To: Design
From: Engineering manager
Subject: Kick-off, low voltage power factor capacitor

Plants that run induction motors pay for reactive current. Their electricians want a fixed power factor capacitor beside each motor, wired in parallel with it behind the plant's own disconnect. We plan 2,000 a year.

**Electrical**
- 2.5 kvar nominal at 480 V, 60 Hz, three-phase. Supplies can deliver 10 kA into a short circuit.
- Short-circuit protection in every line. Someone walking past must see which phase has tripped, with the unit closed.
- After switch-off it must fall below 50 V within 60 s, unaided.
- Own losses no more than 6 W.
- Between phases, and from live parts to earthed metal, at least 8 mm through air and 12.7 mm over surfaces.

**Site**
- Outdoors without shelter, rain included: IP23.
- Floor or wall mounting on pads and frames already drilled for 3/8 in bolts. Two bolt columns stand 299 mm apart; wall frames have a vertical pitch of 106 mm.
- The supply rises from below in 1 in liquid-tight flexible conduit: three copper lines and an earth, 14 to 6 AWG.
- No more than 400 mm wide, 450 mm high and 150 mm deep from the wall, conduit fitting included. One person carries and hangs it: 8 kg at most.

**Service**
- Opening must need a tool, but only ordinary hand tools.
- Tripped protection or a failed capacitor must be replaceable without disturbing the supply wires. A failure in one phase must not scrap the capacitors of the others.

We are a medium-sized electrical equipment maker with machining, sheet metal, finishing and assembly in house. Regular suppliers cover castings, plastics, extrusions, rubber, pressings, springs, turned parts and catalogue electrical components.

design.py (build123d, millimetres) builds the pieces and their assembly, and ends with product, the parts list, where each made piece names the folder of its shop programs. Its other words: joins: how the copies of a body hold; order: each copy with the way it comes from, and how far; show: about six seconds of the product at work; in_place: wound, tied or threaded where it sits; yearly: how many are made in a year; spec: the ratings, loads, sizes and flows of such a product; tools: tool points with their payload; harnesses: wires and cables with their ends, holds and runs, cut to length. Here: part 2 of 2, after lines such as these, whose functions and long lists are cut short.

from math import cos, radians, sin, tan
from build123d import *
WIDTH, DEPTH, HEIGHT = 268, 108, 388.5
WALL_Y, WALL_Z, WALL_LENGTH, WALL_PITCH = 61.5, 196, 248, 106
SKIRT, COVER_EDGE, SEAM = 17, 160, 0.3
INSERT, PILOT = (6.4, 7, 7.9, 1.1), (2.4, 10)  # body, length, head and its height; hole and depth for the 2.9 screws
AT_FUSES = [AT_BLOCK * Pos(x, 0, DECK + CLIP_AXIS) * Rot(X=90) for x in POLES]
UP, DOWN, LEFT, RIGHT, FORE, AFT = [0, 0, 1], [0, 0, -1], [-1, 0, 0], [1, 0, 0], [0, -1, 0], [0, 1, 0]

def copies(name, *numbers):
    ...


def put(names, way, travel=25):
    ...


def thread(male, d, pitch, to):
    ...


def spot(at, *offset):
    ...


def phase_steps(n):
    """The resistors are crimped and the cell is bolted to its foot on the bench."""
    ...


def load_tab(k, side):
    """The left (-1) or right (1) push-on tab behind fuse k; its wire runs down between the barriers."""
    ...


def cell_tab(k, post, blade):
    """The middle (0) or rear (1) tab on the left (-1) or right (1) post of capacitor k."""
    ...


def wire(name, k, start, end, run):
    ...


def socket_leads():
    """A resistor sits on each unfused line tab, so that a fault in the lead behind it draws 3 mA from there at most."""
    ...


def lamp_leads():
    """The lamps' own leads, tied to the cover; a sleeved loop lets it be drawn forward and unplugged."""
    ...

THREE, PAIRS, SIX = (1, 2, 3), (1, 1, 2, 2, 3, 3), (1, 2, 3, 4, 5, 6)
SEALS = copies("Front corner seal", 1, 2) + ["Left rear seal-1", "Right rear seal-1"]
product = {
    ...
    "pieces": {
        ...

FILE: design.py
        "Insert M5": {"bought": "headed knurled brass heat-set insert M5x7", "finish": "brass", "material": "brass C360",
                      "threads": thread(False, 5, 0.8, [0, 0, -INSERT[1]])},
        "Clip screw": {"bought": "TAPPING 2.9x9.5"},
        "Screw M4": {"bought": "ISO7045 M4x8"},
        "Lug screw": {"bought": "ISO7045 M5x25"},
        "Set screw": {"bought": "ISO4026 M6x12", "finish": "zinc steel"},
    },
    "joins": [
        # Spot welds; only those on the ends' rear laps have their electrode marks
        *[[end, panel, "weld"] for end in ("Left end-1", "Right end-1") for panel in ("Back-1", "Front pan-1")],
        ["Front pan-1", "Back-1", "weld"], ["Block bracket-1", "Back-1", "weld"],
        *[[part, sheet, "press"] for sheet, parts in {
            "Back-1": copies("Clinch nut M5", 1, 2),
            "Front pan-1": copies("Clinch nut M5", 3, 4) + copies("Floor stud", *SIX),
            "Block bracket-1": copies("Clinch nut M4", 1, 2) + ["Earth stud-1"],
            "Fuse block-1": copies("Insert M5", *THREE)}.items() for part in parts],
        *[[seal, "Cover-1", "glue"] for seal in SEALS],
        *[[f"Receptacle-{n}", tab, "clamp"] for n, tab in enumerate(copies("Capacitor", *PAIRS) + copies("Fuse clip", *THREE), 1)],
        *[[f"Receptacle-{n}", lead, "crimp"] for n, lead in enumerate(copies("Discharge resistor", *PAIRS) + copies("Lamp resistor", *THREE), 1)],
        *[[f"Lamp-{n}", "Cover-1", "snap"] for n in THREE],
        ["Lamp socket-1", "Block bracket-1", "snap"], ["Tie mount-1", "Cover-1", "glue"],
        *[[f"Fuse-{n}", f"Fuse clip-{n + side}", "clamp"] for n in THREE for side in (0, 3)],
        ["Window-1", "Cover-1", "stake"],
        ["Warning label-1", "Cover-1", "glue"], ["Outdoor label-1", "Cover-1", "glue"], ["Nameplate-1", "Front pan-1", "glue"],
    ],
    "order": [
        {"put": ["Back-1"]},
        put(copies("Clinch nut M5", 1, 2), DOWN),
        {"group": "bracket", "steps": [{"put": ["Block bracket-1"]}, put(copies("Clinch nut M4", 1, 2) + ["Earth stud-1"], AFT)]},
        put(["@bracket"], FORE, 60),
        {"group": "pan", "steps": [{"put": ["Front pan-1"]}, put(copies("Clinch nut M5", 3, 4), AFT), put(copies("Floor stud", *SIX), DOWN)]},
        put(["@pan"], FORE, 60),
        put(["Left end-1"], LEFT),
        put(["Right end-1"], RIGHT),  # the welded case is now masked and powder-coated
        {"group": "block", "steps": [
            {"put": ["Fuse block-1"]}, put(copies("Insert M5", *THREE), FORE), put(copies("Fuse clip", *SIX), FORE),
            put(copies("Clip screw", *range(1, 10)), FORE), put(copies("Line lug", *THREE), FORE),
            put(copies("Conical washer", *THREE), FORE), put(copies("Lug screw", *THREE), FORE, 40)]},
        put(["@block"], FORE, DEPTH),
        put(copies("Wave washer", 1, 2), FORE), put(copies("Screw M4", 1, 2), FORE),
        put(["Earth lug-1"], FORE), put(["Conical washer-4"], FORE), put(["Nut M5-1"], FORE),
        put(copies("Set screw", 1, 2, 3, 4), FORE),
        *[step for n in THREE for step in phase_steps(n)],
        put(copies("Flange nut", *SIX), UP),
        put(["Lamp socket-1"], UP),
        put(copies("Fuse", *THREE), FORE),
        {"group": "elbow", "steps": [{"put": ["Conduit elbow-1"]}, put(["Elbow seal-1"], LEFT)]},
        put(["@elbow"], RIGHT),
        put(["Locknut-1"], LEFT),
        {"group": "cover", "steps": [
            {"put": ["Cover-1"]}, {"put": SEALS, "in_place": "poured"},  # the sealer cures with the powder coat
            put(copies("Lamp", *THREE), FORE, 40), put(["Tie mount-1"], AFT),
            put(["Window gasket-1", "Warning label-1"], FORE), put(["Window-1", "Outdoor label-1"], FORE)]},
        {"put": ["@cover"], "path": [[0, 0, SKIRT], [0, -DEPTH - SKIRT, 0]]},
        put(copies("Cover screw", 1, 2), UP),
        put(copies("Cover screw", 3, 4) + ["Nameplate-1"], FORE),
    ],
    # The installer brings three protected lines and the earth through the elbow to the four lugs
    # Each fuse feeds one corner of the delta, and a lamp bridges each fuse
    "harnesses": [
        *[wire("Phase lead", k, load_tab(k, 1), cell_tab(k, -1, 1), [length]) for k, length in enumerate((120, 90, 90))],
        *[wire("Delta jumper", k, cell_tab(k, -1, 0), cell_tab((k - 1) % 3, 1, 0), run) for k, run in enumerate(([205, [0, -38, 172]], [75], [75]))],
        socket_leads(), lamp_leads(),
    ],
    "show": [{"light": False, "seconds": 2}, {"light": True, "seconds": 3}, {"light": False, "seconds": 1}],
    # It stands by itself, and in use is bolted down by its feet or wall flanges; IP23 needs the conduit fitted
    "spec": {"volts": 480, "amps": 3, "hz": 60, "ka": 10, "watts_lost": 5, "cooling": "AN", "ip": 23, "grams": 6850,
             "mates": [*[["Fuse block-1", "holder 10x38", spot(at, 0, 0, 0), UP] for at in AT_FUSES],
                       ["Fuse-1", "fuse 10x38"], ["Conduit elbow-1", "NPT 1"], ["Capacitor-1", "M12"],
                       ["Left end-1", f"holes {WALL_PITCH}"], ["Right end-1", f"holes {WALL_PITCH}"]],
             "swap": {"pull": FORE, "grip": "Fuse-1", "release": "spring clips", "live": False, "tools": True}},
}
